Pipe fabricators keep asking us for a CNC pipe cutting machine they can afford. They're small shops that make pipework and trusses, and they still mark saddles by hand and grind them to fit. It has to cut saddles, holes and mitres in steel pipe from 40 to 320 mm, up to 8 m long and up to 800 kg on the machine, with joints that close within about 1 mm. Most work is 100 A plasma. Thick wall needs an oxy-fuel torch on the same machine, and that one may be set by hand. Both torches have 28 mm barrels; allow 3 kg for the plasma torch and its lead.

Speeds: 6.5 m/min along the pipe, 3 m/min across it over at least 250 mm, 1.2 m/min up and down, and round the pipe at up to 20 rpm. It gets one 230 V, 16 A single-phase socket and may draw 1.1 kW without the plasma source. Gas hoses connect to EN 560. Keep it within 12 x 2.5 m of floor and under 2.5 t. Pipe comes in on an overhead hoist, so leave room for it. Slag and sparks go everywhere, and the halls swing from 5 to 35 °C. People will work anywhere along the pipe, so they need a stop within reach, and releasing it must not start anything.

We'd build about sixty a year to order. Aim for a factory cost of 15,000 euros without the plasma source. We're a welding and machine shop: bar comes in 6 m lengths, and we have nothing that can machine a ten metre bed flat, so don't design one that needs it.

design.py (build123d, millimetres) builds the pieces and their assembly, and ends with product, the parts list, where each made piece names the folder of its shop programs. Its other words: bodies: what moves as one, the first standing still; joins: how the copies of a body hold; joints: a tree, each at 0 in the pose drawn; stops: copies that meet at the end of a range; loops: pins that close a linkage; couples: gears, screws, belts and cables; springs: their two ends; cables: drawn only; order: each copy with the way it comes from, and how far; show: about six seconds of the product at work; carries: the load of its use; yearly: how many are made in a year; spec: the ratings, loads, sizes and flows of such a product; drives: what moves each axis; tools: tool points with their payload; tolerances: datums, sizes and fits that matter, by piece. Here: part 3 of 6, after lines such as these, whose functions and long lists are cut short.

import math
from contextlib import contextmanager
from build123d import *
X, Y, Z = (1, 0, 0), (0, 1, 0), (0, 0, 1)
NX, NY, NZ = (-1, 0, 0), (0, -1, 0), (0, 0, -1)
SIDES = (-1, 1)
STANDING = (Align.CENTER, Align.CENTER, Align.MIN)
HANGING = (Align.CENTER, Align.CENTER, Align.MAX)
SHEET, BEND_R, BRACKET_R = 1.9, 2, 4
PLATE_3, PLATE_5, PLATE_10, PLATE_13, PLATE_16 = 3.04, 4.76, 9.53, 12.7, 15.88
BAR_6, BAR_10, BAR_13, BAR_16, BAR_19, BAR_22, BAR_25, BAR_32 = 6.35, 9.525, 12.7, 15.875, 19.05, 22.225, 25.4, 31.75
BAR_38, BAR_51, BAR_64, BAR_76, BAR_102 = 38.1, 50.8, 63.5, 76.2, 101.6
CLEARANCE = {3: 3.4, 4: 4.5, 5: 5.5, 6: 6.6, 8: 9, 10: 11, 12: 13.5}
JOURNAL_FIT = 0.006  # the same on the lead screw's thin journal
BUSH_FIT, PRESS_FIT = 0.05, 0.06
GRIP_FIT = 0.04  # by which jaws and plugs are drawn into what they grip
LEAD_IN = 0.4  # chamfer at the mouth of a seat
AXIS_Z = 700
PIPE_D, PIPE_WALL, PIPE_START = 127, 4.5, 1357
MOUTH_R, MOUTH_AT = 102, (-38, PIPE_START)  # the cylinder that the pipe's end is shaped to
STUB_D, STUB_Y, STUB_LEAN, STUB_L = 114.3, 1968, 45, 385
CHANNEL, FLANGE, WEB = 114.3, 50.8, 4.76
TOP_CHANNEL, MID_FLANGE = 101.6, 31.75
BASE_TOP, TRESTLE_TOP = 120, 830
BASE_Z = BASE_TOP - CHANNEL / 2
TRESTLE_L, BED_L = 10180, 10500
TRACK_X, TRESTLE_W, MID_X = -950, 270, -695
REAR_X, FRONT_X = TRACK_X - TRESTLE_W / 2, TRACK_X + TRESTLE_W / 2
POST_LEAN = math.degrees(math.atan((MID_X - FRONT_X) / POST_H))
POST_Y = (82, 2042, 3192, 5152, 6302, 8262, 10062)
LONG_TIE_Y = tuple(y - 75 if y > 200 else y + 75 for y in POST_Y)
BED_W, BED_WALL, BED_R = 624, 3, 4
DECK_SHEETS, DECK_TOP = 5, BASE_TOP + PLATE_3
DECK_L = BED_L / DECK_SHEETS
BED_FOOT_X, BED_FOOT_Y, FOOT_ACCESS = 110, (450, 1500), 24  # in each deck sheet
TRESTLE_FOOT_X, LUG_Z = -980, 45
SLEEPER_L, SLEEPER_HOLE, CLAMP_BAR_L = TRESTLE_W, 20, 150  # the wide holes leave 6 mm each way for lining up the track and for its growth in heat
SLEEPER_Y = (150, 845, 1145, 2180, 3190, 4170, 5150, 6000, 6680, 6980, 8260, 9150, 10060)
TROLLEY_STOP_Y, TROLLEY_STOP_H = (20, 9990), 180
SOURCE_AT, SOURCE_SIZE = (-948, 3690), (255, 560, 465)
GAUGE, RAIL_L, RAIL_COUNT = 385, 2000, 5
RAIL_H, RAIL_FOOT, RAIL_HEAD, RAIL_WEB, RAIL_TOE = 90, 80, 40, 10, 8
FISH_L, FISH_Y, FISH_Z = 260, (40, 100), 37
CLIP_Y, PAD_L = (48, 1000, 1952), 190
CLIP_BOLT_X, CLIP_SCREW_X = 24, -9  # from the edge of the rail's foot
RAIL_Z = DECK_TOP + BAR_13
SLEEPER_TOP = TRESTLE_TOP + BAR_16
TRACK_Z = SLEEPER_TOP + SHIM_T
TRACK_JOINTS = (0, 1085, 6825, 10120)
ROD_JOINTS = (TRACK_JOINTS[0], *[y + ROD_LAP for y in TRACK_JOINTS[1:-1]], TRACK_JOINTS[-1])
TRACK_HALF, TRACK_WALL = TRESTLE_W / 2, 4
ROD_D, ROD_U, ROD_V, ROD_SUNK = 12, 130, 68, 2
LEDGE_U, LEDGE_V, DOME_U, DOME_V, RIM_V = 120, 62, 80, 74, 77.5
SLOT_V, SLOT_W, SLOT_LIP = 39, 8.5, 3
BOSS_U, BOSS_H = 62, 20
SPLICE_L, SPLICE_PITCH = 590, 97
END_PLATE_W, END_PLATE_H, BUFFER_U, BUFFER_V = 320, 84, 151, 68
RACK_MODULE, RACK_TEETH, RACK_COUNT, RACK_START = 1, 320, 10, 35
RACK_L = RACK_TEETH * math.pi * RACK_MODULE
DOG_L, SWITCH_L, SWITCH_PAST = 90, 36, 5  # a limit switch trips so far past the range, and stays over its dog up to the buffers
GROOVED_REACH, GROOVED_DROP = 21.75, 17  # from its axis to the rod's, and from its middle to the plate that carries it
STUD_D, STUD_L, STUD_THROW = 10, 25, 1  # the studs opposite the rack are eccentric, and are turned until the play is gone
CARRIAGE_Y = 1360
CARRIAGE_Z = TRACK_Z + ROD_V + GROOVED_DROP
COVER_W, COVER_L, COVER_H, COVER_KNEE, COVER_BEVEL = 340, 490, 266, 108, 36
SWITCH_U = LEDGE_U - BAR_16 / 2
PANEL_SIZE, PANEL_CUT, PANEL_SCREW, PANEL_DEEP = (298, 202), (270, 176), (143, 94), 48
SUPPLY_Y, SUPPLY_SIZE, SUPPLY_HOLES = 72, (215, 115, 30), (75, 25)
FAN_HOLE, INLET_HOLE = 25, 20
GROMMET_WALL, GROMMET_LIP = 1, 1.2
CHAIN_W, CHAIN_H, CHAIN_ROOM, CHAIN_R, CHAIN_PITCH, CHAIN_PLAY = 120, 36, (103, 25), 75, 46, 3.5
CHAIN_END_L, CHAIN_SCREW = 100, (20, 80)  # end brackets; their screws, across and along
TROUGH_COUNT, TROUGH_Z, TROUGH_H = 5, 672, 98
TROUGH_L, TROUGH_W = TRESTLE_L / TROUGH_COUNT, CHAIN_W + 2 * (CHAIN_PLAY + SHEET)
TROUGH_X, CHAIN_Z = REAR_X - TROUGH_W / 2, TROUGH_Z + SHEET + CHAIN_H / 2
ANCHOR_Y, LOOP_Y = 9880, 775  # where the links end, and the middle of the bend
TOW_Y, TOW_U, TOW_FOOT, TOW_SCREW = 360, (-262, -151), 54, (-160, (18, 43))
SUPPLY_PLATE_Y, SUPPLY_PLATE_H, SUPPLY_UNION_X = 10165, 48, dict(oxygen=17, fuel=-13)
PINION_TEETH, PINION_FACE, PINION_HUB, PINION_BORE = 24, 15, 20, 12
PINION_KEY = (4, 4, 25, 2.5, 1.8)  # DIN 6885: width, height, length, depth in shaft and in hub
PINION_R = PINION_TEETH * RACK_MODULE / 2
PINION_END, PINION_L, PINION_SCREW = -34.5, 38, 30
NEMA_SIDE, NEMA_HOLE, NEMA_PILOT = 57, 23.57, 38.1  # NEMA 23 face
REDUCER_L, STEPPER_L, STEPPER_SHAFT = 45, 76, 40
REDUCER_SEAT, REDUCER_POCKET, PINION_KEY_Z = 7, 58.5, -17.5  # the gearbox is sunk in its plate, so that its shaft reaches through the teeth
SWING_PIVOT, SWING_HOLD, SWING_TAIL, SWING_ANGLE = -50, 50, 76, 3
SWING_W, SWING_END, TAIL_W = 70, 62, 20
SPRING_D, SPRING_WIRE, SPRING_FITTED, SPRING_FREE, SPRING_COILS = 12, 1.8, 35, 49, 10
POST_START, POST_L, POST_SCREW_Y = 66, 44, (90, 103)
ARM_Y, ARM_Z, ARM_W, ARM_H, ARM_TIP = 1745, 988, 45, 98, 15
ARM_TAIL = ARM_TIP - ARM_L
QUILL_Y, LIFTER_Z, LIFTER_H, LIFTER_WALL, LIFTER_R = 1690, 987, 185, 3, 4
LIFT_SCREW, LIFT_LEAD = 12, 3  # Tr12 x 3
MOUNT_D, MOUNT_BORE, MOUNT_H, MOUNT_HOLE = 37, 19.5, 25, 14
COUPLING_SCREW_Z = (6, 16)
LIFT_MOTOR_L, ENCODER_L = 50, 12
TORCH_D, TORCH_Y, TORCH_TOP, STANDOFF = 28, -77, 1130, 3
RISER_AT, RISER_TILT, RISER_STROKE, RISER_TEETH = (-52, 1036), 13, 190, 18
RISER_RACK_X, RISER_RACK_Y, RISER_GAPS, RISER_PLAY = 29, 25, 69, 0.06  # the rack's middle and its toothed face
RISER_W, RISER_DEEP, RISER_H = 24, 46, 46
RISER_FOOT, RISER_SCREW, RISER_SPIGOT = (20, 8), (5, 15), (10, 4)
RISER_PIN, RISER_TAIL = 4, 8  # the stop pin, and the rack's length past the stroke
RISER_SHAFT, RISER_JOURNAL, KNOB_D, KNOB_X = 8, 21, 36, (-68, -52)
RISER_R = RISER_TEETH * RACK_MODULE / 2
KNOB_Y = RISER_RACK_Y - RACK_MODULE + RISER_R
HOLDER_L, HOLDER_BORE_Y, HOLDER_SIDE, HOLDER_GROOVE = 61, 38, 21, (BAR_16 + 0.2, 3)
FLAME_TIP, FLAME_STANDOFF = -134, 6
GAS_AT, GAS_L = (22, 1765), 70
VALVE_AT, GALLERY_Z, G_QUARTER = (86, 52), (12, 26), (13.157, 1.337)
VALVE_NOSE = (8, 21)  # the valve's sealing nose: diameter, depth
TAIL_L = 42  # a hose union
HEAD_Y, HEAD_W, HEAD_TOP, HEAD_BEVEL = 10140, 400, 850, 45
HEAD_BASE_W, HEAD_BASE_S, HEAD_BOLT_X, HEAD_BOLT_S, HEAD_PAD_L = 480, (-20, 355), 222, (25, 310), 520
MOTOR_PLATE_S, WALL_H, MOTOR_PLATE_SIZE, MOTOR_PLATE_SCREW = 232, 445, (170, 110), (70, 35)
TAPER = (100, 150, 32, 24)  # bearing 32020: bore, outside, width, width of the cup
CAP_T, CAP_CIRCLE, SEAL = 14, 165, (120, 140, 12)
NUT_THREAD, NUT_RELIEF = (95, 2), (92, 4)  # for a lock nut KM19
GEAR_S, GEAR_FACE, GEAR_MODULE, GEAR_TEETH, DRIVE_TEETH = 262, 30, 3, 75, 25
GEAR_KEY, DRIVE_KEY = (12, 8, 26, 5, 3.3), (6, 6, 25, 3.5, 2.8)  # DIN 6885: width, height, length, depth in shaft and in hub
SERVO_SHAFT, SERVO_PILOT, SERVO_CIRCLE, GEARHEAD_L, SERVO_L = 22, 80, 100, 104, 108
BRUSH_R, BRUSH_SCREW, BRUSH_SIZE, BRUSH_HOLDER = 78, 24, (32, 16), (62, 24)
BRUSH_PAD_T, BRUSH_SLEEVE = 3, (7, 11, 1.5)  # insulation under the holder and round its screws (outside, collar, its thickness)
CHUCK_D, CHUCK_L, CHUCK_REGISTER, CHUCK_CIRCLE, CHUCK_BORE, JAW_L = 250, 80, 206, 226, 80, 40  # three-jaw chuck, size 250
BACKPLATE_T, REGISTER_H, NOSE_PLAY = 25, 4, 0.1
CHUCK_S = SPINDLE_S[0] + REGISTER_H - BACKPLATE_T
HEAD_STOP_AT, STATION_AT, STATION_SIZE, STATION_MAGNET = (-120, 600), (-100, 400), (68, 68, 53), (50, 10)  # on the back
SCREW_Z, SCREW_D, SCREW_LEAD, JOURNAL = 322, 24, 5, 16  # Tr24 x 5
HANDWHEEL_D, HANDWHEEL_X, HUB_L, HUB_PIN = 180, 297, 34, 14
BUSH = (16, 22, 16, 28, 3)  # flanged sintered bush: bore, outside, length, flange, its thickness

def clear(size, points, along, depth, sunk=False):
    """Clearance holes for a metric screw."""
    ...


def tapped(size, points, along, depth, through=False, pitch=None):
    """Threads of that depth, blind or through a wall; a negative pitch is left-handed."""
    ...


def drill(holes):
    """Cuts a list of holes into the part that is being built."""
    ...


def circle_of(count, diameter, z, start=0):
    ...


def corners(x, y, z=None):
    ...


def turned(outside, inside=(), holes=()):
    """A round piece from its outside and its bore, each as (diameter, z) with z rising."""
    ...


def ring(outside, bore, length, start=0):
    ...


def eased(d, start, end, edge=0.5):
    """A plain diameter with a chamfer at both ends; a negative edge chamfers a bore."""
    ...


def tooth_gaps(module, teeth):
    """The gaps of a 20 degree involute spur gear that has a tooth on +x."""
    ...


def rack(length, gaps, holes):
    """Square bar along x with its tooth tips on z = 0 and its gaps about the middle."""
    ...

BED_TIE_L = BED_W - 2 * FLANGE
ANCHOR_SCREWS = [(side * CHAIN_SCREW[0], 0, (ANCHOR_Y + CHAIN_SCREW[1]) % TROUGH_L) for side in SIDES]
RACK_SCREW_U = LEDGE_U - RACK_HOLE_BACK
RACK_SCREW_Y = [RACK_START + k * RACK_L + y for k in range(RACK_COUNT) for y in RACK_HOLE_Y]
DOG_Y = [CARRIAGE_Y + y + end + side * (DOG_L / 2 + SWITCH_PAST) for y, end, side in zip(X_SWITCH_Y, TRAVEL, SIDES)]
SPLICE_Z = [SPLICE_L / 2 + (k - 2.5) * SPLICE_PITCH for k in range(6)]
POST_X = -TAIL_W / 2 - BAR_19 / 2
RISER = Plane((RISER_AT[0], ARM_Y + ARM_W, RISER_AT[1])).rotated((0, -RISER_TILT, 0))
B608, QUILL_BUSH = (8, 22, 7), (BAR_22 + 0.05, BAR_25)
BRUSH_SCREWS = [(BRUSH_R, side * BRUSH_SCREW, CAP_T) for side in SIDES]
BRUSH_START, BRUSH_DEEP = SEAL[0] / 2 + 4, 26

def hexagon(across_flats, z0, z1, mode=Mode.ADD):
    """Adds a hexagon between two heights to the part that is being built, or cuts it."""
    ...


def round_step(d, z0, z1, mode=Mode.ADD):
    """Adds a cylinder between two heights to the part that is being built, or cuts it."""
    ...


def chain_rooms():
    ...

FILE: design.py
def chain_run(end, side):
    """A straight run of links from the bend to y = end, with the end bracket, whose plate lies on that side."""
    length, z = end - LOOP_Y, side * CHAIN_R
    seams = [(length - k * CHAIN_PITCH + y, CHAIN_H / 2 - deep) for k in range(int(length // CHAIN_PITCH)) for y, deep in ((2, 0), (0, 2), (-2, 0))]
    upper = [(length + CHAIN_END_L, CHAIN_H / 2), *seams, (0, CHAIN_H / 2)]
    with BuildPart() as run:
        with BuildSketch(Plane.YZ.shift_origin((0, 0, z))):
            add(Face(Wire.make_polygon([*upper, (0, -CHAIN_H / 2), (length + CHAIN_END_L, -CHAIN_H / 2)])))
        extrude(amount=CHAIN_W / 2, both=True)
        extrude(Plane.XZ.shift_origin((0, 0, z)) * chain_rooms(), amount=length + CHAIN_END_L, dir=Y, mode=Mode.SUBTRACT)
        face = z + side * (CHAIN_H / 2 + (side > 0))
        with Locations((0, length + CHAIN_END_L / 2 + 2, face - side * 3)):
            Box(CHAIN_W, CHAIN_END_L - 4, 6)
        with Locations(*[(x * CHAIN_SCREW[0], length + CHAIN_SCREW[1], face) for x in SIDES]):
            Hole(2.5, 7)
    return run.part


def chain_bend(part):
    """The half turn about the origin, parted at the top of the lower run."""
    with BuildPart() as bend:
        with BuildSketch(Plane.XZ.shift_origin((0, 0, CHAIN_R))):
            Rectangle(CHAIN_W, CHAIN_H)
            add(chain_rooms(), mode=Mode.SUBTRACT)
        revolve(axis=Axis.X, revolution_arc=180)
    return split(bend.part, Plane.XY.offset(CHAIN_H / 2 - CHAIN_R + 0.5 * (part == Keep.TOP)), part)


def make_chain_lower_run():
    with BuildPart() as chain:
        add([chain_run(ANCHOR_Y, -1), chain_bend(Keep.BOTTOM)])
    return chain.part


def make_chain_upper_run():
    with BuildPart() as chain:
        add([chain_run(CARRIAGE_Y + TOW_Y, 1), chain_bend(Keep.TOP)])
    return chain.part


def make_buffer():
    return turned([(4, -PLATE_5), (4, 0), (15, 0), (15, 13), (12, 15)])


def make_proximity_switch():
    return turned([(7, 0), (7, 2), (8, 2), (8, SWITCH_L - 2), (6, SWITCH_L)])


def make_stepper_case():
    with BuildPart() as case:
        for z0, z1, cut in ((0, 10, 4), (REDUCER_L - 10, REDUCER_L + 10, 4), (REDUCER_L + 10, REDUCER_L + STEPPER_L - 12, 9), (REDUCER_L + STEPPER_L - 12, REDUCER_L + STEPPER_L, 4)):
            with BuildSketch(Plane.XY.offset(z0)) as outline:
                Rectangle(NEMA_SIDE, NEMA_SIDE)
                chamfer(outline.vertices(), cut / 2 if cut < 5 else cut)
            extrude(amount=z1 - z0)
        round_step(NEMA_SIDE - 1, 10, REDUCER_L - 10)
        round_step(NEMA_PILOT, -2, 0)
        round_step(PINION_BORE + 0.06, -2, 25, Mode.SUBTRACT)
        with Locations(*corners(NEMA_HOLE, NEMA_HOLE, 0)):
            Cylinder(2.5, 10, align=STANDING, mode=Mode.SUBTRACT)
    return case.part


def flatted_shaft(d, z0, z1, flat_to):
    with BuildPart() as shaft:
        round_step(d - 0.01, z0, z1)
        with Locations((d / 2 - 0.5, 0, z0)):
            Box(d, d, flat_to - z0, align=(Align.MIN, Align.CENTER, Align.MIN), mode=Mode.SUBTRACT)
    return shaft.part

def make_stepper_shaft():
    width, _, length, depth, _ = PINION_KEY
    with BuildPart() as shaft:
        add(turned(eased(PINION_BORE - 0.01, -STEPPER_SHAFT, 24.9)))
        with BuildSketch(Plane((PINION_BORE / 2 - depth, 0, PINION_KEY_Z - REDUCER_SEAT), x_dir=Z, z_dir=X)):
            SlotOverall(length, width)
        extrude(amount=depth, mode=Mode.SUBTRACT)
    return shaft.part


def make_controller_case():
    with BuildPart() as case:
        with BuildSketch():
            RectangleRounded(*PANEL_SIZE, 4)
        extrude(amount=3)
        with BuildSketch():
            RectangleRounded(PANEL_CUT[0] - 2, PANEL_CUT[1] - 2, 3)
        extrude(amount=-PANEL_DEEP)
        with BuildSketch(Plane.XY.offset(3)):
            add(face_outline())
        extrude(amount=-2, mode=Mode.SUBTRACT)
        with Locations(*corners(*PANEL_SCREW, 3)):
            Hole(CLEARANCE[4] / 2)
    return case.part


DISPLAY_AT, DISPLAY_SIZE, KEY_PITCH = (-50, 22), (156, 92), 21
PANEL_KEYS = ([(52 + KEY_PITCH * k, 70 - KEY_PITCH * row, 16, 15) for k in range(4) for row in range(6)] + [(-120 + KEY_PITCH * k, -68, 16, 14) for k in range(8)]
              + [(60 + 27 * k, -68, 22, 20) for k in range(3)])


def face_outline():
    with BuildSketch() as outline:
        RectangleRounded(PANEL_SIZE[0] - 10, PANEL_SIZE[1] - 10, 3)
        with Locations(*corners(*PANEL_SCREW)):
            Circle(6, mode=Mode.SUBTRACT)
    return outline.sketch


def key_tops():
    with BuildSketch() as keys:
        for x, y, width, height in PANEL_KEYS:
            with Locations((x, y)):
                Rectangle(width, height)
    return keys.sketch


def make_controller_face():
    with BuildPart() as face:
        with BuildSketch(Plane.XY.offset(2)):
            add(face_outline())
            add(key_tops(), mode=Mode.SUBTRACT)
            with Locations(DISPLAY_AT):
                Rectangle(DISPLAY_SIZE[0] + 6, DISPLAY_SIZE[1] + 6, mode=Mode.SUBTRACT)
        extrude(amount=1)
    return face.part


def make_controller_keys():
    with BuildPart() as mat:
        extrude(Plane.XY.offset(1) * face_outline(), amount=1)
        extrude(Plane.XY.offset(2) * key_tops(), amount=2.2)
        with Locations((*DISPLAY_AT, 2)):
            Box(DISPLAY_SIZE[0] + 6, DISPLAY_SIZE[1] + 6, 1.2, align=STANDING)
            Box(*DISPLAY_SIZE, 4, mode=Mode.SUBTRACT)
    return mat.part


def make_controller_display():
    with BuildPart() as display:
        with Locations((*DISPLAY_AT, 1)):
            Box(*DISPLAY_SIZE, 2, align=STANDING)
    return display.part


def make_power_supply():
    length, width, height = SUPPLY_SIZE
    with BuildPart() as supply:
        Box(length, width, height, align=STANDING)
        with Locations((-length / 2, 0, 16)):
            Box(17, width - 6, height, align=(Align.MIN, Align.CENTER, Align.MIN), mode=Mode.SUBTRACT)  # the terminals' step
        with Locations((8, 0, height)):
            with GridLocations(14, 44, 12, 2):
                Box(5, 36, 2, mode=Mode.SUBTRACT)
        with Locations(*corners(*SUPPLY_HOLES, 0)):
            Cylinder(2, 4, align=STANDING, mode=Mode.SUBTRACT)
    return supply.part


def footed_unit(size, hole, screw, fins=0):
    """An electrical unit that stands on a flange with a screw hole at each end."""
    width, length, height = size
    with BuildPart() as unit:
        Box(width, 2 * hole + 3 * screw, 3, align=STANDING)
        Box(width, length, height, align=STANDING)
        for k in range(fins):
            with Locations((width / 2, 0, height * (k + 1) / (fins + 1))):
                Box(width / 3, length, height / fins / 2.5, mode=Mode.SUBTRACT)
        with Locations(*[(0, end * hole, 3) for end in SIDES]):
            Hole(CLEARANCE[screw] / 2, 3)
    return unit.part


def make_fan():
    with BuildPart() as fan:
        with BuildSketch():
            RectangleRounded(60, 60, 4)
            Circle(28.5, mode=Mode.SUBTRACT)
            Circle(15.5)
            with PolarLocations(22, 7):
                Rectangle(15, 2, rotation=25)
            with Locations(*corners(FAN_HOLE, FAN_HOLE)):
                Circle(2, mode=Mode.SUBTRACT)
        extrude(amount=25)
    return fan.part


def make_mains_inlet():
    with BuildPart() as inlet:
        with BuildSketch():
            RectangleRounded(31, 51.5, 2)
            SlotOverall(50, 10)
        extrude(amount=3)
        with BuildSketch():
            RectangleRounded(27, 47, 2)
        extrude(amount=-28)
        with Locations((0, 14, 3)):
            Box(20, 13, 5, align=STANDING)  # rocker
        with Locations((0, -12, 3)):
            Box(24, 16, 15, align=HANGING, mode=Mode.SUBTRACT)
        with Locations(*[(side * INLET_HOLE, 0, 3) for side in SIDES]):
            Hole(CLEARANCE[3] / 2, 3)
    return inlet.part


def make_mains_plug():
    with BuildPart() as plug:
        Box(24 + GRIP_FIT, 16 + GRIP_FIT, 15, align=HANGING)
        Box(26, 19, 22, align=STANDING)
        round_step(12, 22, 34)
    return plug.part


def make_ring_terminal():
    with BuildPart() as terminal:
        with BuildSketch():
            Circle(4)
            Rectangle(4, 16, align=(Align.CENTER, Align.MIN))
            Circle(2.15, mode=Mode.SUBTRACT)
        extrude(amount=0.8)
        with Locations((0, 12, 0)):
            Box(4, 8, 4, align=STANDING)
    return terminal.part


def make_grommet(cable):
    groove, lip = cable + 2 * GROMMET_WALL + 0.3, cable + 2 * (GROMMET_WALL + GROMMET_LIP)
    return turned([(groove, -2.5), (lip, -1), (lip, 0), (groove, 0), (groove, PLATE_3), (lip, PLATE_3), (lip, PLATE_3 + 1), (groove, PLATE_3 + 2.5), (groove, PLATE_3 + 9)], [(cable, -2.5), (cable, PLATE_3 + 9)])


def make_socket():
    return turned([(16, -7.5), (16, -2.5), (19, -2.5), (19, 0), (16, 0), (16, 11.5)])


def make_plug():
    return turned([(19, 0), (19, 12), (15, 14), (15, 28), (11, 34)], [(16, 0), (16, 6), (0, 6), (0, 34)])


def make_stop_body():
    with BuildPart() as body:
        add(turned([(22, -47), (22, 0), (29.5, 0), (29.5, 11), (18, 11), (18, 20)]))
    return body.part


def make_stop_head():
    return turned([(36, 20), (40, 24), (40, 31), (32, 37), (16, 39)])


def make_reset_button():
    return turned([(22, -47), (22, 0), (29.5, 0), (29.5, 11), (23, 11), (23, 10), (22, 10), (22, 12)])


def make_stop_station():
    with BuildPart() as station:
        with BuildSketch():
            RectangleRounded(*STATION_SIZE[:2], 8)
        extrude(amount=STATION_SIZE[2])
        round_step(29.5, STATION_SIZE[2], STATION_SIZE[2] + 11)
        round_step(18, STATION_SIZE[2], STATION_SIZE[2] + 20)
    return station.part


def make_station_magnet():
    return turned(eased(STATION_MAGNET[0], -STATION_MAGNET[1], 0))


def make_wall_plug():
    return turned([(44, 0), (44, 37), (58, 37), (58, 46), (50, 46), (44, 105), (26, 112), (22, 130)])


def make_gland():
    with BuildPart() as gland:
        add(turned([(20, -9), (20, 0), (22, 0), (22, 20), (16, 26)]))
        hexagon(24, 0, 6)
        round_step(11, -9, 26, Mode.SUBTRACT)
    return gland.part


def make_lift_motor():
    with BuildPart() as motor:
        add(turned([(36, 0), (36, 22), (35, 22), (35, LIFT_MOTOR_L)]))
        round_step(MOUNT_BORE - 0.1, -1.5, 0)
        round_step(6.05, -1.5, 15, Mode.SUBTRACT)
        with Locations(*[(side * MOUNT_HOLE, 0, 0) for side in SIDES]):
            Cylinder(1.5, 7, align=STANDING, mode=Mode.SUBTRACT)
    return motor.part


def make_lift_coupling():
    with BuildPart() as coupling:
        add(turned([(11, 0), (11, 1), (18, 1), (18, 21)], [(B608[0] + JOURNAL_FIT, 0), (B608[0] + JOURNAL_FIT, 11), (6, 11), (6, 21)]))
        with Locations(*[Plane((0, 0, z), z_dir=NY) for z in COUPLING_SCREW_Z]):
            Cylinder(1.5, 10, align=STANDING, mode=Mode.SUBTRACT)
    return coupling.part


LEAD_SCREW_Z = (15, LIFTER_H - B608[2])


def make_lead_screw():
    low, high = LEAD_SCREW_Z
    return turned([(LIFT_SCREW - 3, low), (LIFT_SCREW, low + 1.5), (LIFT_SCREW, high), (B608[0] + JOURNAL_FIT, high), (B608[0] + JOURNAL_FIT, LIFTER_H + 10)])


TORCH_TIP = AXIS_Z + PIPE_D / 2 + STANDOFF
CUP_L, SLEEVE_END, GUARD_L = 46, 106, 75
SLEEVE_NECK, SLEEVE_STEP, OHMIC_Z, OHMIC_REACH = 25, 72, 52, 38
BARREL_END = TORCH_TOP - TORCH_TIP


def make_torch_cup():
    return turned([(6, 0), (14, 5), (26, 24), (27, CUP_L)], [(1.5, 0), (1.5, CUP_L)])


def make_ohmic_tab():  # the shield's terminal: the controller lowers the torch until it touches the pipe, and lifts it to the piercing height
    with BuildPart() as tab:
        with Locations(Plane((0, 0, OHMIC_Z), z_dir=NX)):
            Cylinder(2.5, OHMIC_REACH, align=STANDING)
        round_step(SLEEVE_NECK, 0, SLEEVE_END, Mode.SUBTRACT)
    return tab.part


def make_torch_sleeve():  # passes into the clamp when the torch is set high for the largest pipe
    return turned([(SLEEVE_NECK, CUP_L), (SLEEVE_NECK, SLEEVE_STEP - 1), *eased(TORCH_D, SLEEVE_STEP, SLEEVE_END, 1)])


def make_torch_barrel():
    return turned(eased(TORCH_D, SLEEVE_END, BARREL_END, 1))


def make_torch_guard():
    coils = [(d, BARREL_END + 7.5 * k + z) for k in range(10) for d, z in ((17, 0), (17, 3.5), (22, 4.5), (22, 6.5))]
    return turned(coils + [(17, BARREL_END + GUARD_L)], [(15, BARREL_END), (15, BARREL_END + GUARD_L)])


FERRULE = 14.5  # crimped over a hose on its tail
FLAME_TAILS, FLAME_TOP = dict(fuel=-17, preheat=0, cutting=17), 152


def make_flame_torch():
    with BuildPart() as torch:
        add(turned([(19, FLAME_TIP), (23, FLAME_TIP + 4), (23, -48), (TORCH_D, -44), (TORCH_D, 100)]))
        with Locations((0, 0, 100)):
            Box(50, 22, 28, align=STANDING)
        with Locations(*[(x, 0, 128) for x in FLAME_TAILS.values()]):
            Cylinder(FERRULE / 2, FLAME_TOP - 128, align=STANDING)
        with Locations(*[Plane((x, 11, 114), z_dir=Y) for x in FLAME_TAILS.values()]):
            Cylinder(3, 10, align=STANDING)
            with Locations((0, 0, 10)):
                Cylinder(7.5, 7, align=STANDING)  # hand valves
    return torch.part


HOLDER_Z = -(RISER_H + BAR_22) / 2
RISER_RACK_Z, RISER_RACK_L = HOLDER_Z - BAR_22 / 2, BAR_22 + RISER_H + RISER_STROKE + RISER_TAIL
RISER_BOX_HOLES = clear(5, [(RISER_SCREW[0], RISER_FOOT[1], side * RISER_SCREW[1]) for side in SIDES], NY, RISER_FOOT[1])


def make_riser_box():
    with BuildPart() as box:
        with Locations((RISER_RACK_X, 0)):
            Box(RISER_W, RISER_DEEP, RISER_H, align=(Align.CENTER, Align.MIN, Align.CENTER))
        with Locations((RISER_RACK_X - RISER_W / 2, 0)):
            Box(*RISER_FOOT, RISER_H, align=(Align.MAX, Align.MIN, Align.CENTER))
        with Locations(Plane((RISER_SCREW[0], 0, 0), z_dir=NY)):
            Cylinder(RISER_SPIGOT[0] / 2, RISER_SPIGOT[1], align=STANDING)
        chamfer(box.edges().sort_by(Axis.Y)[0], LEAD_IN)
        with Locations((RISER_RACK_X, RISER_RACK_Y - BAR_16 / 2)):
            Box(BAR_16 + RISER_PLAY, BAR_16 + RISER_PLAY, RISER_H, mode=Mode.SUBTRACT)
        with Locations(Plane((RISER_RACK_X + BAR_16 / 2, KNOB_Y, 0), z_dir=X)):
            Cylinder((RISER_JOURNAL + RISER_PLAY) / 2, RISER_W, align=HANGING, mode=Mode.SUBTRACT)
            Cylinder((RISER_SHAFT + RISER_PLAY) / 2, RISER_W, align=STANDING, mode=Mode.SUBTRACT)
        drill(RISER_BOX_HOLES)
    return box.part


def make_riser_rack():
    with BuildPart() as piece:
        add(rack(RISER_RACK_L, RISER_GAPS, tapped(6, [(BAR_22 / 2, 0, 0)], NZ, BAR_16, through=True)))
        with Locations((RISER_RACK_L - RISER_TAIL + RISER_PIN / 2, 0, -BAR_16)):
            Cylinder(RISER_PIN / 2, RISER_PIN, align=HANGING)
    return piece.part


def make_riser_knob():  # with its pinion, which a lock nut and disc springs draw against the box's wall as a brake
    inside, outside = RISER_RACK_X + BAR_16 / 2, RISER_RACK_X + RISER_W / 2
    with BuildPart() as knob:
        add(turned(eased(KNOB_D, *KNOB_X, 1)))
        with Locations((0, 0, KNOB_X[0])), PolarLocations(KNOB_D / 2 + 2, 8):
            Cylinder(4, KNOB_X[1] - KNOB_X[0], align=STANDING, mode=Mode.SUBTRACT)
        round_step(RISER_SHAFT, KNOB_X[1], outside + 11)
        round_step(RISER_JOURNAL, outside - RISER_W, inside - BAR_16 - 0.5)
        round_step(2 * (RISER_R + RACK_MODULE), outside - RISER_W, inside)
        extrude(Pos(0, 0, inside) * tooth_gaps(RACK_MODULE, RISER_TEETH), amount=BAR_16 + 0.5, dir=NZ, mode=Mode.SUBTRACT)
        round_step(16, outside, outside + 1.5)  # two disc springs DIN 2093 B 16, 2.1 high when free
        hexagon(13, outside + 1.5, outside + 9.5)
    return knob.part


OUTLET_H = dict(fuel=148, preheat=100, cutting=100)


def make_gas_outlet(height):
    with BuildPart() as outlet:
        round_step(G_QUARTER[0], -8, height - 20)
        hexagon(17, 0, 9)
        for z in range(height - 78, 10, -48):
            hexagon(20, z, z + 28)
        hexagon(17, height - 40, height - 20)
        round_step(9, height - 20, height)
        round_step(FERRULE, height - 16, height)
        round_step(5, -8, height, Mode.SUBTRACT)
    return outlet.part


def swivel_tail(start):
    """Adds a swivel nut to EN 560 with its tail and ferrule, from that height."""
    round_step(9, start, TAIL_L)
    hexagon(17, start + 2, start + 16)
    round_step(FERRULE, TAIL_L - 16, TAIL_L)


def make_hose_tail():
    with BuildPart() as tail:
        round_step(G_QUARTER[0], -8, 0)
        hexagon(17, 0, 5)
        swivel_tail(5)
        round_step(5, -8, TAIL_L, Mode.SUBTRACT)
    return tail.part


def make_bulkhead_union():
    with BuildPart() as union:
        round_step(G_QUARTER[0], -22, 0)
        hexagon(19, 0, 5)
        swivel_tail(5)
        round_step(5, -22, TAIL_L, Mode.SUBTRACT)
    return union.part


def make_valve_body():
    with BuildPart() as body:
        round_step(16, -8, 0)
        round_step(VALVE_NOSE[0] - 0.02, -VALVE_NOSE[1], -8)
        hexagon(19, 0, 14)
        round_step(12, 14, 82)
    return body.part


def make_valve_coil():
    with BuildPart() as coil:
        with Locations((0, 0, 36)):
            Box(28, 28, 42, align=STANDING)
        round_step(12, 36, 78, Mode.SUBTRACT)
    return coil.part


def make_taper_cup():
    _, outside, _, width = TAPER
    return turned([(outside - 3, 0), (outside, 1.5), (outside, width)], [(132, 0), (144, width)])


def make_taper_cone():
    bore, _, width, cup = TAPER
    return turned([(112, 0), (112, 3), (133.4, 3), (143.9, cup), (136, width - 4), (121, width - 4), (121, width)], [(bore, 0), (bore, width - 1.5), (bore + 3, width)])


def make_shaft_seal():
    shaft, outside, width = SEAL
    return turned([(outside, 0), (outside, width)], [(outside - 4, 0), (outside - 4, width - 3), (shaft + 5, width - 3), (shaft, 4), (shaft, 7), (shaft + 3, width)])


def make_spindle_nut():
    with BuildPart() as nut:
        add(turned([(113, 0), (125, 4), (125, 17)], [(NUT_THREAD[0], 0), (NUT_THREAD[0], 17)]))
        with PolarLocations(62.5, 4):
            Box(8, 10, 40, mode=Mode.SUBTRACT)
    return nut.part


def make_chuck_body():
    with BuildPart() as body:
        add(turned(eased(CHUCK_D, -CHUCK_L, 0, 2), [(CHUCK_BORE, -CHUCK_L), (CHUCK_BORE, -REGISTER_H - 1), (CHUCK_REGISTER, -REGISTER_H - 1), (CHUCK_REGISTER, 0)]))
        with Locations((0, 0, -CHUCK_L)):
            with PolarLocations(CHUCK_D / 2, 3):
                Box(CHUCK_D - CHUCK_BORE + 8, 28, 20, align=STANDING, mode=Mode.SUBTRACT)  # ways for the jaws
        with Locations((0, 0, -35)):
            with PolarLocations(CHUCK_D / 2, 3, start_angle=30):
                Box(30, 12, 12, mode=Mode.SUBTRACT)  # for the chuck key
        with Locations(*[Plane(p, z_dir=NZ) for p in circle_of(3, CHUCK_CIRCLE, -CHUCK_L, 60)]):
            CounterBoreHole(CLEARANCE[12] / 2, 9.5, 13, CHUCK_L)
    return body.part


def make_chuck_jaw():
    with BuildPart() as jaw:
        with BuildSketch(Plane.XZ):
            with Locations((PIPE_D / 2 - 2, -CHUCK_L)):
                Polygon((0, 0), (0, -JAW_L), (24, -JAW_L), (24, -26), (48, -26), (48, -12), (77, -12), (77, 20), (0, 20), align=None)  # the outer step opens to 321 mm, for thin pipe of 320
        extrude(amount=14, both=True)
        round_step(PIPE_D - 2 * GRIP_FIT, -CHUCK_L - JAW_L, -CHUCK_L + 20, Mode.SUBTRACT)
    return jaw.part


COLLAR_D, COLLAR_Z, COLLAR_SCREW = 42, 11 - GEARHEAD_L, 14.5
SERVO_HOLE = 90 / 2 / math.sqrt(2)  # four M5 on the 90 circle of an 80 mm servo flange


def make_gearhead_case():
    with BuildPart() as case:
        Box(90, 90, 14, align=HANGING)
        round_step(88, -GEARHEAD_L + 28, -14)
        with Locations((0, 0, -GEARHEAD_L)):
            Box(82, 82, 28, align=STANDING)
        round_step(SERVO_PILOT, 0, 3)
        round_step(30.06, -GEARHEAD_L, 3, Mode.SUBTRACT)
        round_step(COLLAR_D + 4, -GEARHEAD_L, COLLAR_Z + 9, Mode.SUBTRACT)
        with Locations(Plane((COLLAR_SCREW, 0, COLLAR_Z), z_dir=Y)):
            Cylinder(5, 45, align=STANDING, mode=Mode.SUBTRACT)  # for the collar's key
        with Locations(*circle_of(4, SERVO_CIRCLE, 0, 45)):
            Cylinder(3, 14, align=HANGING, mode=Mode.SUBTRACT)
        with Locations(*corners(SERVO_HOLE, SERVO_HOLE, -GEARHEAD_L)):
            Cylinder(2.5, 14, align=STANDING, mode=Mode.SUBTRACT)
    return case.part


DRIVE_GEAR_S = GEAR_S - 1 - MOTOR_PLATE_S
DRIVE_SHAFT_END = DRIVE_GEAR_S + GEAR_FACE + 1


def make_gearhead_output():
    width, _, length, depth, _ = DRIVE_KEY
    with BuildPart() as shaft:
        round_step(30, -GEARHEAD_L / 2, DRIVE_GEAR_S)
        round_step(SERVO_SHAFT - 0.01, DRIVE_GEAR_S, DRIVE_SHAFT_END)
        round_step(8, DRIVE_SHAFT_END - 19, DRIVE_SHAFT_END, Mode.SUBTRACT)
        with BuildSketch(Plane((SERVO_SHAFT / 2 - depth, 0, DRIVE_GEAR_S + GEAR_FACE / 2), x_dir=Z, z_dir=X)):
            SlotOverall(length, width)
        extrude(amount=depth, mode=Mode.SUBTRACT)
    return shaft.part


def make_gearhead_input():
    start, end = COLLAR_Z - 8, -GEARHEAD_L / 2 - 0.1
    with BuildPart() as shaft:
        add(turned([(COLLAR_D, start), (COLLAR_D, COLLAR_Z + 8), (30, COLLAR_Z + 8), (30, end)]))
        round_step(19, start, start + 33, Mode.SUBTRACT)
        with Locations((0, 0, start)):
            Box(COLLAR_D, 1.5, 30, align=(Align.MIN, Align.CENTER, Align.MIN), mode=Mode.SUBTRACT)
        with Locations(Plane((COLLAR_SCREW, 5, COLLAR_Z), z_dir=Y)):
            Cylinder(4.5, 20, align=STANDING, mode=Mode.SUBTRACT)
            Cylinder(CLEARANCE[5] / 2, 5, align=HANGING, mode=Mode.SUBTRACT)
            Cylinder(2.5, 25, align=HANGING, mode=Mode.SUBTRACT)
    return shaft.part


def make_servo_case():
    with BuildPart() as case:
        Box(80, 80, 8, align=HANGING)
        with BuildSketch() as outline:
            Rectangle(80, 80)
            chamfer(outline.vertices(), 25)
        extrude(amount=24 - SERVO_L)
        round_step(70, -SERVO_L, 24 - SERVO_L)  # encoder
        round_step(19.06, -70, 0, Mode.SUBTRACT)
        with Locations(*corners(SERVO_HOLE, SERVO_HOLE, 0)):
            Hole(CLEARANCE[5] / 2, 8)
    return case.part


def make_brush_holder():
    with BuildPart() as holder:
        with Locations((BRUSH_START, 0, 0)):
            Box(BRUSH_DEEP, *BRUSH_HOLDER, align=(Align.MIN, Align.CENTER, Align.MIN))
            with Locations((0, 0, 13)):
                Box(20, *BRUSH_SIZE, align=(Align.MIN, Align.CENTER, Align.CENTER), mode=Mode.SUBTRACT)
        with Locations(*[(x, y, BRUSH_HOLDER[1]) for x, y, _ in BRUSH_SCREWS]):
            Hole(BRUSH_SLEEVE[0] / 2 + 0.1)
    return holder.part


def make_insulating_sleeve():
    outside, collar, thickness = BRUSH_SLEEVE
    low = 0.5 - BRUSH_HOLDER[1]
    return turned([(outside, low), (outside, 0), (collar, 0), (collar, thickness)], [(5.3, low), (5.3, thickness)])


def make_brush():
    with BuildPart() as brush:
        with Locations((SEAL[0] / 2 - 3, 0, 13)):
            Box(27, *BRUSH_SIZE, align=(Align.MIN, Align.CENTER, Align.CENTER))
        round_step(SEAL[0], 0, BRUSH_HOLDER[1], Mode.SUBTRACT)
    return brush.part


def make_flanged_bush():
    bore, outside, length, flange, thickness = BUSH
    return turned([(outside + BUSH_FIT, thickness - length), (outside + BUSH_FIT, 0), (flange, 0), (flange, thickness)], [(bore, thickness - length), (bore, thickness)])


def make_handwheel():
    rim, tube, dish = HANDWHEEL_D / 2 - 8, 8, 32
    with BuildPart() as wheel:
        add(turned(eased(32, 0, HUB_L, 1.5)))
        with Locations((0, 0, dish)):
            Torus(rim, tube, rotation=(0, 0, 60))
        spoke = Vector(rim - 13, 0, dish - 24)
        with Locations(*[Rot(0, 0, 120 * k) * Plane((10, 0, 24), z_dir=spoke).location for k in range(3)]):
            Cylinder(5, spoke.length, align=STANDING)
        with Locations((rim, 0, dish + 5.5)):
            Cone(4, 7, 70, align=STANDING)
        round_step(JOURNAL, 0, HUB_L, Mode.SUBTRACT)
        with Locations(Plane((0, 0, HUB_PIN), z_dir=Y)):
            Cylinder(2.5, 40, mode=Mode.SUBTRACT)
    return wheel.part


def make_plasma_source():
    width, length, height = SOURCE_SIZE
    with BuildPart() as source:
        with BuildSketch(Plane.XZ) as outline:
            Rectangle(width, height, align=(Align.CENTER, Align.MIN))
            fillet(outline.vertices().group_by(Axis.Y)[-1], 18)
        extrude(amount=length / 2 - 20, both=True)
        with Locations(*[(width / 2, y, 150) for y in (-130, 130)]):
            for row in range(8):
                with Locations((0, 0, 24 * row)):
                    Box(4, 150, 8, mode=Mode.SUBTRACT)  # louvres
    return source.part


def make_source_end():
    width, length, height = SOURCE_SIZE
    with BuildPart() as end:
        with BuildSketch(Plane.XZ.offset(length / 2 - 20)) as outline:
            Rectangle(width, height, align=(Align.CENTER, Align.MIN))
            fillet(outline.vertices().group_by(Axis.Y)[-1], 18)
            with Locations((0, height)):
                Ellipse(width / 2 - 20, 62)
                with Locations((0, 4)):
                    SlotOverall(140, 46, mode=Mode.SUBTRACT)  # handle
        extrude(amount=20)
    return end.part


PIPE_END = HEAD_Y + CHUCK_S - CHUCK_L


def make_sample_pipe():
    with BuildPart() as pipe:
        add(ring(PIPE_D, PIPE_D - 2 * PIPE_WALL, PIPE_END - PIPE_START, PIPE_START))
        with Locations(Plane((0, *MOUTH_AT), z_dir=X)):
            Cylinder(MOUTH_R, 2 * PIPE_D, mode=Mode.SUBTRACT)
    return pipe.part


def make_sample_stub():
    along = Plane((0, 0, 0), z_dir=(math.sin(math.radians(STUB_LEAN)), 0, math.cos(math.radians(STUB_LEAN))), x_dir=Y)
    with BuildPart() as stub:
        with Locations(along):
            Cylinder(STUB_D / 2, STUB_L, align=STANDING)
            Cylinder(STUB_D / 2 - PIPE_WALL, STUB_L, align=STANDING, mode=Mode.SUBTRACT)
        Cylinder(PIPE_D / 2, 2 * STUB_L, mode=Mode.SUBTRACT)
        with Locations(Plane(along.from_local_coords((0, 0, STUB_L + 45)), z_dir=along.y_dir)):
            Cylinder(80, 2 * STUB_D, mode=Mode.SUBTRACT)
        with Locations(Plane(along.from_local_coords((0, 0, STUB_L - 55)), z_dir=Y)):
            Cylinder(15, 2 * STUB_D, mode=Mode.SUBTRACT)
    return stub.part


# ---------------------------------------------------------------- where each copy goes, in the order of assembly

places, bodies, joins, joints, couples, stops, loops, springs, drives = {}, {"frame": []}, [], [], [], [], [], [], []
order, rolling = [], []
open_steps = [order]  # the last is the bench at which work goes on


def at(point, z=Z, x=None):
    """A place whose z axis, and if need be whose x axis, point as given."""
    return Plane(point, x_dir=x, z_dir=z).location


def lying(point, along, up):
    """The place of a sawn length: its z runs along, its y points up (a channel's flanges point that way)."""
    return at(point, along, Vector(up).cross(Vector(along)))


def spot(frame, point):
    return [round(v, 3) for v in (frame * Pos(*point)).position]


def way(frame, direction):
    return [round(v, 6) + 0.0 for v in (frame * Pos(*direction)).position - frame.position]


def note(piece, body, where):
    """Enters copies of a piece, and gives their names."""
    taken = places.setdefault(piece, [])
    names = [f"{piece}-{len(taken) + k + 1}" for k in range(len(where))]
    taken.extend(where)
    bodies.setdefault(body, []).extend(names)
    return names


def step(names, source=None, travel=0, **words):
    open_steps[-1].append({"put": names, **({"from": list(source), "travel": travel} if source else {}), **words})
    return names


def fit(piece, body, where, source=None, travel=0, singly=False):
    """Enters copies and the step that brings them from a direction; singly if they touch each other."""
    names = note(piece, body, where)
    for batch in [[name] for name in names] if singly else [names]:
        step(batch, source if open_steps[-1] else None, travel)
    return names


def screw(piece, body, frame, points, head):
    """Screws whose heads bear at points of a frame, and face the direction head."""
    return fit(piece, body, [frame * at(point, head) for point in points], way(frame, head), float(piece.rpartition("x")[2]) + 4)


@contextmanager
def bench(name, source, travel, **words):
    """What is fitted within is put together aside, and then brought in as one."""
    steps = []
    open_steps.append(steps)
    yield
    open_steps.pop()
    order.append({"group": name, "steps": steps})
    step([f"@{name}"], source, travel, **words)


def join(how, *pairs):
    joins.extend([a, b, how] for a, b in pairs)


def joint(name, kind, on, point, axis, limits=None, **words):
    joints.append({"name": name, "type": kind, "on": on, "moves": name, "at": list(point), "axis": list(axis), **({"range": list(limits)} if limits else {}), **words})


def mouths(holes, lift=0.0):
    """The points of a list of holes, moved out of the metal by lift."""
    return [tuple(Vector(p) - Vector(hole["along"]) * lift) for hole in holes for p in hole["points"]]


WORLD = Location()

def build_frame():
    floor = BASE_TOP - CHANNEL

    def beam(piece, x, z, opens, length, source=Z):
        halves = fit(piece, "frame", [lying((x, y, z), Y, opens) for y in (0, length / 2)], source, 150, singly=True)
        join("weld", halves)
        return lambda y: halves[y > length / 2]

    rear_bed = beam("Bed beam", FLANGE / 2 - BED_W / 2, BASE_Z, X, BED_L)
    foot_y = [k * DECK_L + y for k in range(DECK_SHEETS) for y in BED_FOOT_Y]
    pad_y = [k * RAIL_L + y for k in range(RAIL_COUNT) for y in CLIP_Y]
    tie_y = [y - BAR_64 / 2 for y in foot_y] + [y + BAR_64 / 2 for y in pad_y] + [HEAD_Y + HEAD_BOLT_S[0] + FLANGE / 2, BED_L]  # one lies under each pad
    ties = fit("Bed tie", "frame", [lying((-BED_TIE_L / 2, y, BASE_Z), X, NY) for y in tie_y], Z, 150)
    front_bed = beam("Bed beam", BED_W / 2 - FLANGE / 2, BASE_Z, X, BED_L, X)
    join("weld", *[(tie, side(y)) for tie, y in zip(ties, tie_y) for side in (rear_bed, front_bed)])
    long_ties = fit("Long tie", "frame", [lying((MID_X + WEB, y, floor + WEB + TOP_CHANNEL / 2), X, NY) for y in LONG_TIE_Y], Z, 150)
    middle = beam("Middle beam", MID_X, BASE_Z, X, TRESTLE_L, NX)
    join("weld", *[(tie, side(y)) for tie, y in zip(long_ties, LONG_TIE_Y) for side in (rear_bed, middle)])
    feet = fit("Post foot", "frame", [lying((MID_X, y, floor), Z, NX) for y in POST_Y], Z, 150)
    short_y = [y + CHANNEL / 2 + FLANGE for y in POST_Y]
    short_ties = fit("Short tie", "frame", [lying((REAR_X + FLANGE, y, BASE_Z), X, NY) for y in short_y], Z, 150)
    back = beam("Back beam", REAR_X + FLANGE, BASE_Z, NX, TRESTLE_L, NX)
    join("weld", *[(tie, side(y)) for tie, y in zip(short_ties, short_y) for side in (middle, back)])
    lug_at = [(BED_FOOT_X, y) for y in foot_y] + [(TRESTLE_FOOT_X, y + BAR_64 / 2) for y in short_y]
    lugs = fit("Foot lug", "frame", [lying((x, y - BAR_64 / 2, LUG_Z), Y, Z) for x, y in lug_at], Z, 100)
    join("weld", *zip(lugs, ties[:len(foot_y)] + short_ties))
    uprights = fit("Upright post", "frame", [lying((REAR_X, y, BASE_TOP), Z, X) for y in POST_Y], Z, 50)
    leaning = fit("Leaning post", "frame", [Pos(MID_X, y, BASE_TOP) * Rot(0, -POST_LEAN, 0) * lying((0, 0, 0), Z, NX) for y in POST_Y], Z, 50)
    top_z = TRESTLE_TOP - TOP_CHANNEL / 2
    rear_top, front_top = beam("Top beam", REAR_X, top_z, X, TRESTLE_L), beam("Top beam", FRONT_X, top_z, NX, TRESTLE_L)
    for y, foot, upright, post in zip(POST_Y, feet, uprights, leaning):
        join("weld", (foot, middle(y)), (post, foot), (post, front_top(y)), (upright, back(y)), (upright, rear_top(y)))
    troughs = fit("Chain trough", "frame", [lying((TROUGH_X, k * TROUGH_L, TROUGH_Z), Y, Z) for k in range(TROUGH_COUNT)], NX, 50, singly=True)
    join("weld", *[(trough, rear_top((k + 0.5) * TROUGH_L)) for k, trough in enumerate(troughs)], *[(troughs[int(y // TROUGH_L)], post) for y, post in zip(POST_Y, uprights)])
    supply = at((TROUGH_X, SUPPLY_PLATE_Y, TROUGH_Z + TROUGH_H - SUPPLY_PLATE_H / 2), NY, X)
    join("weld", (*fit("Supply plate", "frame", [supply], Z, 60), troughs[-1]))
    sleepers = fit("Sleeper", "frame", [lying((TRACK_X - SLEEPER_L / 2, y, SLEEPER_TOP), X, NZ) for y in SLEEPER_Y], Z, 50)
    join("weld", *[(sleeper, side(y)) for sleeper, y in zip(sleepers, SLEEPER_Y) for side in (rear_top, front_top)])
    deck = fit("Deck sheet", "frame", [at((0, k * DECK_L, BASE_TOP), Z, Y) for k in range(DECK_SHEETS)], Z, 50, singly=True)
    join("weld", *[(sheet, side((k + 0.4) * DECK_L)) for k, sheet in enumerate(deck) for side in (rear_bed, front_bed)])
    join("weld", *[(deck[int((y - FLANGE / 2) // DECK_L)], tie) for tie, y in zip(ties, tie_y)])
    pad_at = [(side * GAUGE / 2, y) for side in SIDES for y in pad_y]
    on_deck = list(zip(fit("Rail pad", "frame", [lying((x - PAD_L / 2, y, DECK_TOP + BAR_13 / 2), X, Z) for x, y in pad_at], Z, 50), [y for _, y in pad_at]))
    pads = fit("Headstock pad", "frame", [lying((-HEAD_PAD_L / 2, HEAD_Y + s, DECK_TOP + BAR_16 / 2), X, Z) for s in HEAD_BOLT_S], Z, 50)
    ends = fit("Trolley stop", "frame", [lying((0, y, DECK_TOP), Z, (0, end, 0)) for y, end in zip((TROLLEY_STOP_Y[0] + MID_FLANGE, TROLLEY_STOP_Y[1]), SIDES)], Z, 50)
    join("weld", *[(name, deck[int(y // DECK_L)]) for name, y in on_deck + [(pad, HEAD_Y) for pad in pads] + list(zip(ends, TROLLEY_STOP_Y))])
    for gas, x in SUPPLY_UNION_X.items():
        fit(f"{gas.capitalize()} union", "frame", [supply * Pos(x, 0, PLATE_3)], NY, 25)
        fit(f"{gas.capitalize()} union nut", "frame", [supply * at((x, 0, 0), NZ)], Y, 25)
    chain = [Pos(TROUGH_X, LOOP_Y, CHAIN_Z + CHAIN_R)]
    step(note("Energy chain", "frame", chain) + note("Energy chain upper run", "carriage", chain), Z, 220)
    screw("Button screw, thread lock, M5x8", "frame", lying((TROUGH_X, TRESTLE_L - TROUGH_L, TROUGH_Z), Y, Z), ANCHOR_SCREWS, NY)
    fit("Levelling foot", "frame", [Pos(x, y, 0) for x, y in lug_at], NZ, 100)

    for side in SIDES:
        fit("Bed rail", "frame", [lying((side * GAUGE / 2, k * RAIL_L, RAIL_Z), Y, Z) for k in range(RAIL_COUNT)], Z, 100, singly=True)
    seams = [(side * GAUGE / 2, k * RAIL_L) for side in SIDES for k in range(1, RAIL_COUNT)]
    fit("Fishplate", "frame", [lying((x - RAIL_WEB / 2 - BAR_10 / 2, y - FISH_L / 2, RAIL_Z + FISH_Z), Y, X) for x, y in seams], NX, 40)
    screw("Fish bolt M10x20", "frame", WORLD, [(x + RAIL_WEB / 2, y + end * gap, RAIL_Z + FISH_Z) for x, y in seams for end in SIDES for gap in FISH_Y], X)
    clips = [at((x + side * RAIL_FOOT / 2, y, RAIL_Z), Z, (side, 0, 0)) for x, y in pad_at for side in SIDES]
    fit("Rail clip", "frame", clips, Z, 100)
    screw("Cap screw M10x35", "frame", WORLD, [spot(clip, (CLIP_BOLT_X, 0, BAR_25)) for clip in clips], Z)
    screw("Cap screw M8x20", "frame", WORLD, [spot(clip, (CLIP_SCREW_X, 0, RAIL_TOE + 20)) for clip in clips], Z)
    return ends


def build_track():
    fit("Shim pack", "frame", [at((TRACK_X + side * BOSS_U, y, SLEEPER_TOP), Z, (-side, 0, 0)) for y in SLEEPER_Y for side in SIDES], Z, 20)
    rods = []
    for k, (piece, start, end) in enumerate(zip(("Near", "Middle", "Far"), TRACK_JOINTS, TRACK_JOINTS[1:])):
        frame, sleepers = lying((TRACK_X, start, TRACK_Z), Y, Z), [y for y in SLEEPER_Y if start < y < end]
        with bench(f"{piece.lower()} track", *((None, 0) if k else (Z, 100)), **({"path": [[0, SPLICE_L / 2 + 10, 0], [0, 0, 100]]} if k else {})):
            length, = fit(f"{piece} track", "frame", [frame])
            lapping, rods = rods, fit(f"{piece} rod", "frame", [frame * Pos(side * ROD_U, ROD_V, ROD_JOINTS[k] - start) for side in SIDES], Y, end - start + 10)
            join("crimp", *[(rod, length) for rod in lapping + rods])  # the groove's lips are rolled onto the rod, at the laps once the track is laid
        under = SLEEPER_TOP - WEB
        fit("Clamp bar", "frame", [lying((TRACK_X - CLAMP_BAR_L / 2, y, under - BAR_6 / 2), X, Z) for y in sleepers], NZ, 200)
        fit("Cap screw M8x25", "frame", [at((TRACK_X + side * BOSS_U, y, under - BAR_6), NZ) for y in sleepers for side in SIDES], NZ, 200)
        if end < TRACK_JOINTS[-1]:
            inside = TRACK_HALF - SLOT_LIP - BAR_6 / 2
            fit("Splice bar", "frame", [lying((TRACK_X + side * inside, end - SPLICE_L / 2, TRACK_Z + SLOT_V), Y, X) for side in SIDES], Y, SPLICE_L / 2 + 10)
    for side in SIDES:
        out, seams = (side, 0, 0), [y - SPLICE_L / 2 for y in TRACK_JOINTS[1:-1]]
        fit("Splice plate", "frame", [lying((TRACK_X + side * (TRACK_HALF + BAR_6 / 2), y, TRACK_Z + SLOT_V), Y, X) for y in seams], out, 30)
        screw("Bright screw M8x16", "frame", WORLD, [(TRACK_X + side * (TRACK_HALF + BAR_6), y + z, TRACK_Z + SLOT_V) for y in seams for z in SPLICE_Z], out)
    ledge = TRACK_Z + LEDGE_V
    racks = fit("Track rack", "frame", [at((TRACK_X - LEDGE_U + BAR_16, RACK_START + k * RACK_L, ledge + BAR_16 / 2), X, Y) for k in range(RACK_COUNT)], Z, 30, singly=True)
    fit("Switch dog", "frame", [lying((TRACK_X + SWITCH_U, y - DOG_L / 2, ledge + BAR_16 / 2), Y, Z) for y in DOG_Y], Z, 30)
    screw("Countersunk screw M5x25", "frame", WORLD, [(TRACK_X + u, y, ledge + BAR_16) for u, ys in ((-RACK_SCREW_U, RACK_SCREW_Y), (SWITCH_U, DOG_Y)) for y in ys], Z)
    return racks


def close_track():
    for y, end in zip((TRACK_JOINTS[0], TRACK_JOINTS[-1]), SIDES):
        frame = lying((TRACK_X, y, TRACK_Z), (0, end, 0), Z)
        with bench(f"track end {y}", (0, end, 0), 40):
            fit("Track end plate", "frame", [frame])
            fit("Buffer", "frame", [frame * at((side * BUFFER_U, BUFFER_V, 0), NZ) for side in SIDES], (0, -end, 0), 10)
        screw("Cap screw M6x16", "frame", frame, [(side * BOSS_U, BOSS_H / 2, PLATE_5) for side in SIDES], Z)


def build_rack_drive(axis, frame, rack_copy, phase, force, speed):
    plate, rotor, up = f"{axis} swing plate", f"{axis} pinion", way(frame, Z)
    turning = frame * Rot(0, 0, phase)
    with bench(f"{axis} drive", up, 60):
        swing, = fit("Swing plate", plate, [frame])
        motor = step(note("Stepper motor", plate, [frame * Pos(0, 0, REDUCER_SEAT)]) + note("Stepper shaft", rotor, [turning * Pos(0, 0, REDUCER_SEAT)]), up, STEPPER_SHAFT + 10)
        screw("Countersunk screw M5x16", plate, frame, corners(NEMA_HOLE, NEMA_HOLE, 0), NZ)
        fit("Pinion key", rotor, [turning * at((PINION_BORE / 2 - PINION_KEY[3], 0, PINION_KEY_Z), X, Z)], way(turning, X), 8)
        pinion, = fit("Rack pinion", rotor, [turning * Pos(0, 0, PINION_END)], way(frame, NZ), PINION_L)
        screw("Set screw, thread lock, M4x4", rotor, turning, [(0, PINION_HUB / 2, PINION_END + PINION_SCREW)], Y)
    fit("Swing screw, thread lock", "carriage", [frame * Pos(0, y, 0) for y in (SWING_PIVOT, SWING_HOLD)], up, 32)
    post, = fit("Spring post", "carriage", [frame * lying((POST_X, POST_START, BAR_16 / 2), Y, Z)], up, 30)
    screw("Cap screw M5x25", "carriage", frame, [(POST_X, y, BAR_16) for y in POST_SCREW_Y], Z)
    seat, washer = (TAIL_W / 2, SWING_TAIL, BAR_16 / 2), (TAIL_W / 2 + SPRING_FITTED, SWING_TAIL, BAR_16 / 2)
    with bench(f"{axis} spring", way(frame, X), 75):
        screw("Spring screw, thread lock, M6x70", "carriage", frame, [(washer[0] + 1.6, *washer[1:])], X)
        fit("Washer M6", "carriage", [frame * at(washer, X)], way(frame, NX), 75)
        spring, = fit("Mesh spring", "carriage", [frame * at(seat, X)], way(frame, NX), 75)
    springs.append({"copy": spring, "from": [plate, spot(frame, seat)], "to": ["carriage", spot(frame, washer)]})
    joint(plate, "hinge", "carriage", spot(frame, (0, SWING_PIVOT, 0)), way(frame, NZ), (0, SWING_ANGLE))
    stops.append({"joint": plate, "at": 0, "between": [swing, post]})
    joint(rotor, "hinge", plate, spot(frame, (0, 0, 0)), up)
    couples.append({"follows": rotor, "drive": axis, "ratio": math.degrees(1 / PINION_R), "between": [pinion, rack_copy], "unit": True})
    drives.append({"joint": axis, "by": motor, "rated": force, "peak": 2 * force, "speed": speed, "brake": False})


def fit_guide_roller(name, frame, eccentric):
    """A grooved roller on its stud; the frame lies on the plate's face, with z into the plate and x along the rod."""
    kind, up = "Eccentric" if eccentric else "Guide", way(frame, Z)
    step(note(f"{kind} stud", "carriage", [frame]) + note(f"{kind} roller", name, [frame]), way(frame, NZ), STUD_L + 3)
    for piece, z in (("Washer M10", PLATE_13), ("Nut M10, thread lock", PLATE_13 + 2)):
        fit(piece, "carriage", [frame * Pos(STUD_THROW * eccentric, 0, z)], up, 15)
    rolling.append((name, spot(frame, (0, 0, -GROOVED_DROP)), up))


def fit_switch(body, frame, reach):
    """An inductive switch whose face lies reach below the frame's origin, locked by a nut there."""
    up = way(frame, Z)
    fit("Limit switch", body, [frame * Pos(0, 0, -reach)], up, reach + 5)
    fit("Switch nut", body, [frame], up, 45)


def fit_earth_stud(body, frame):
    fit("Earth ring terminal", body, [frame], Z, 10)
    fit("Toothed washer M4", body, [frame * Pos(0, 0, 0.8)], Z, 10)
    screw("Earth screw M4x10", body, frame, [(0, 0, 1.3)], Z)


def fit_cover_earth(body, frame):
    """An earth stud through a cover; the frame lies on the inner face, with z inward."""
    screw("Earth screw M4x10", body, frame, [(0, 0, -SHEET)], NZ)
    for piece, z in (("Toothed washer M4", 0), ("Earth ring terminal", 0.5), ("Nut M4", 1.3)):
        fit(piece, body, [frame * Pos(0, 0, z)], way(frame, Z), 12)


def fit_stop_button(body, frame):
    step(note("Stop button", body, [frame]) + note("Stop button head", body, [frame]), way(frame, Z), 50)
    fit("Stop button ring", body, [frame * at((0, 0, -SHEET), NZ)], way(frame, NZ), 50)


CARRIAGE = Pos(TRACK_X, CARRIAGE_Y, CARRIAGE_Z)
ARM = at((ARM_TAIL, ARM_Y, ARM_Z), X, Y)
LIFTER = Pos(0, QUILL_Y, LIFTER_Z)
GAS = Pos(*GAS_AT, ARM_Z)
HOLDER = RISER.location * Pos(0, RISER_RACK_Y - HOLDER_GROOVE[1], HOLDER_Z)
FLAME = HOLDER * Pos(0, HOLDER_BORE_Y, -HOLDER_Z)
# For a flame cut the arm draws back until the torch points at the pipe's axis, and the knob runs the tip down to its stand-off
FLAME_AIM = -RISER_AT[0] - (RISER_AT[1] - AXIS_Z) * math.tan(math.radians(RISER_TILT))
FLAME_DROP = (RISER_AT[1] - AXIS_Z) / math.cos(math.radians(RISER_TILT)) + FLAME_TIP - PIPE_D / 2 - FLAME_STANDOFF
KNOB_END, KNOB_CUT = (round(math.degrees(drop / RISER_R), 1) for drop in (RISER_STROKE, FLAME_DROP))


def on_left(point):
    return CARRIAGE * at((-COVER_W / 2, *point), NX, NY)
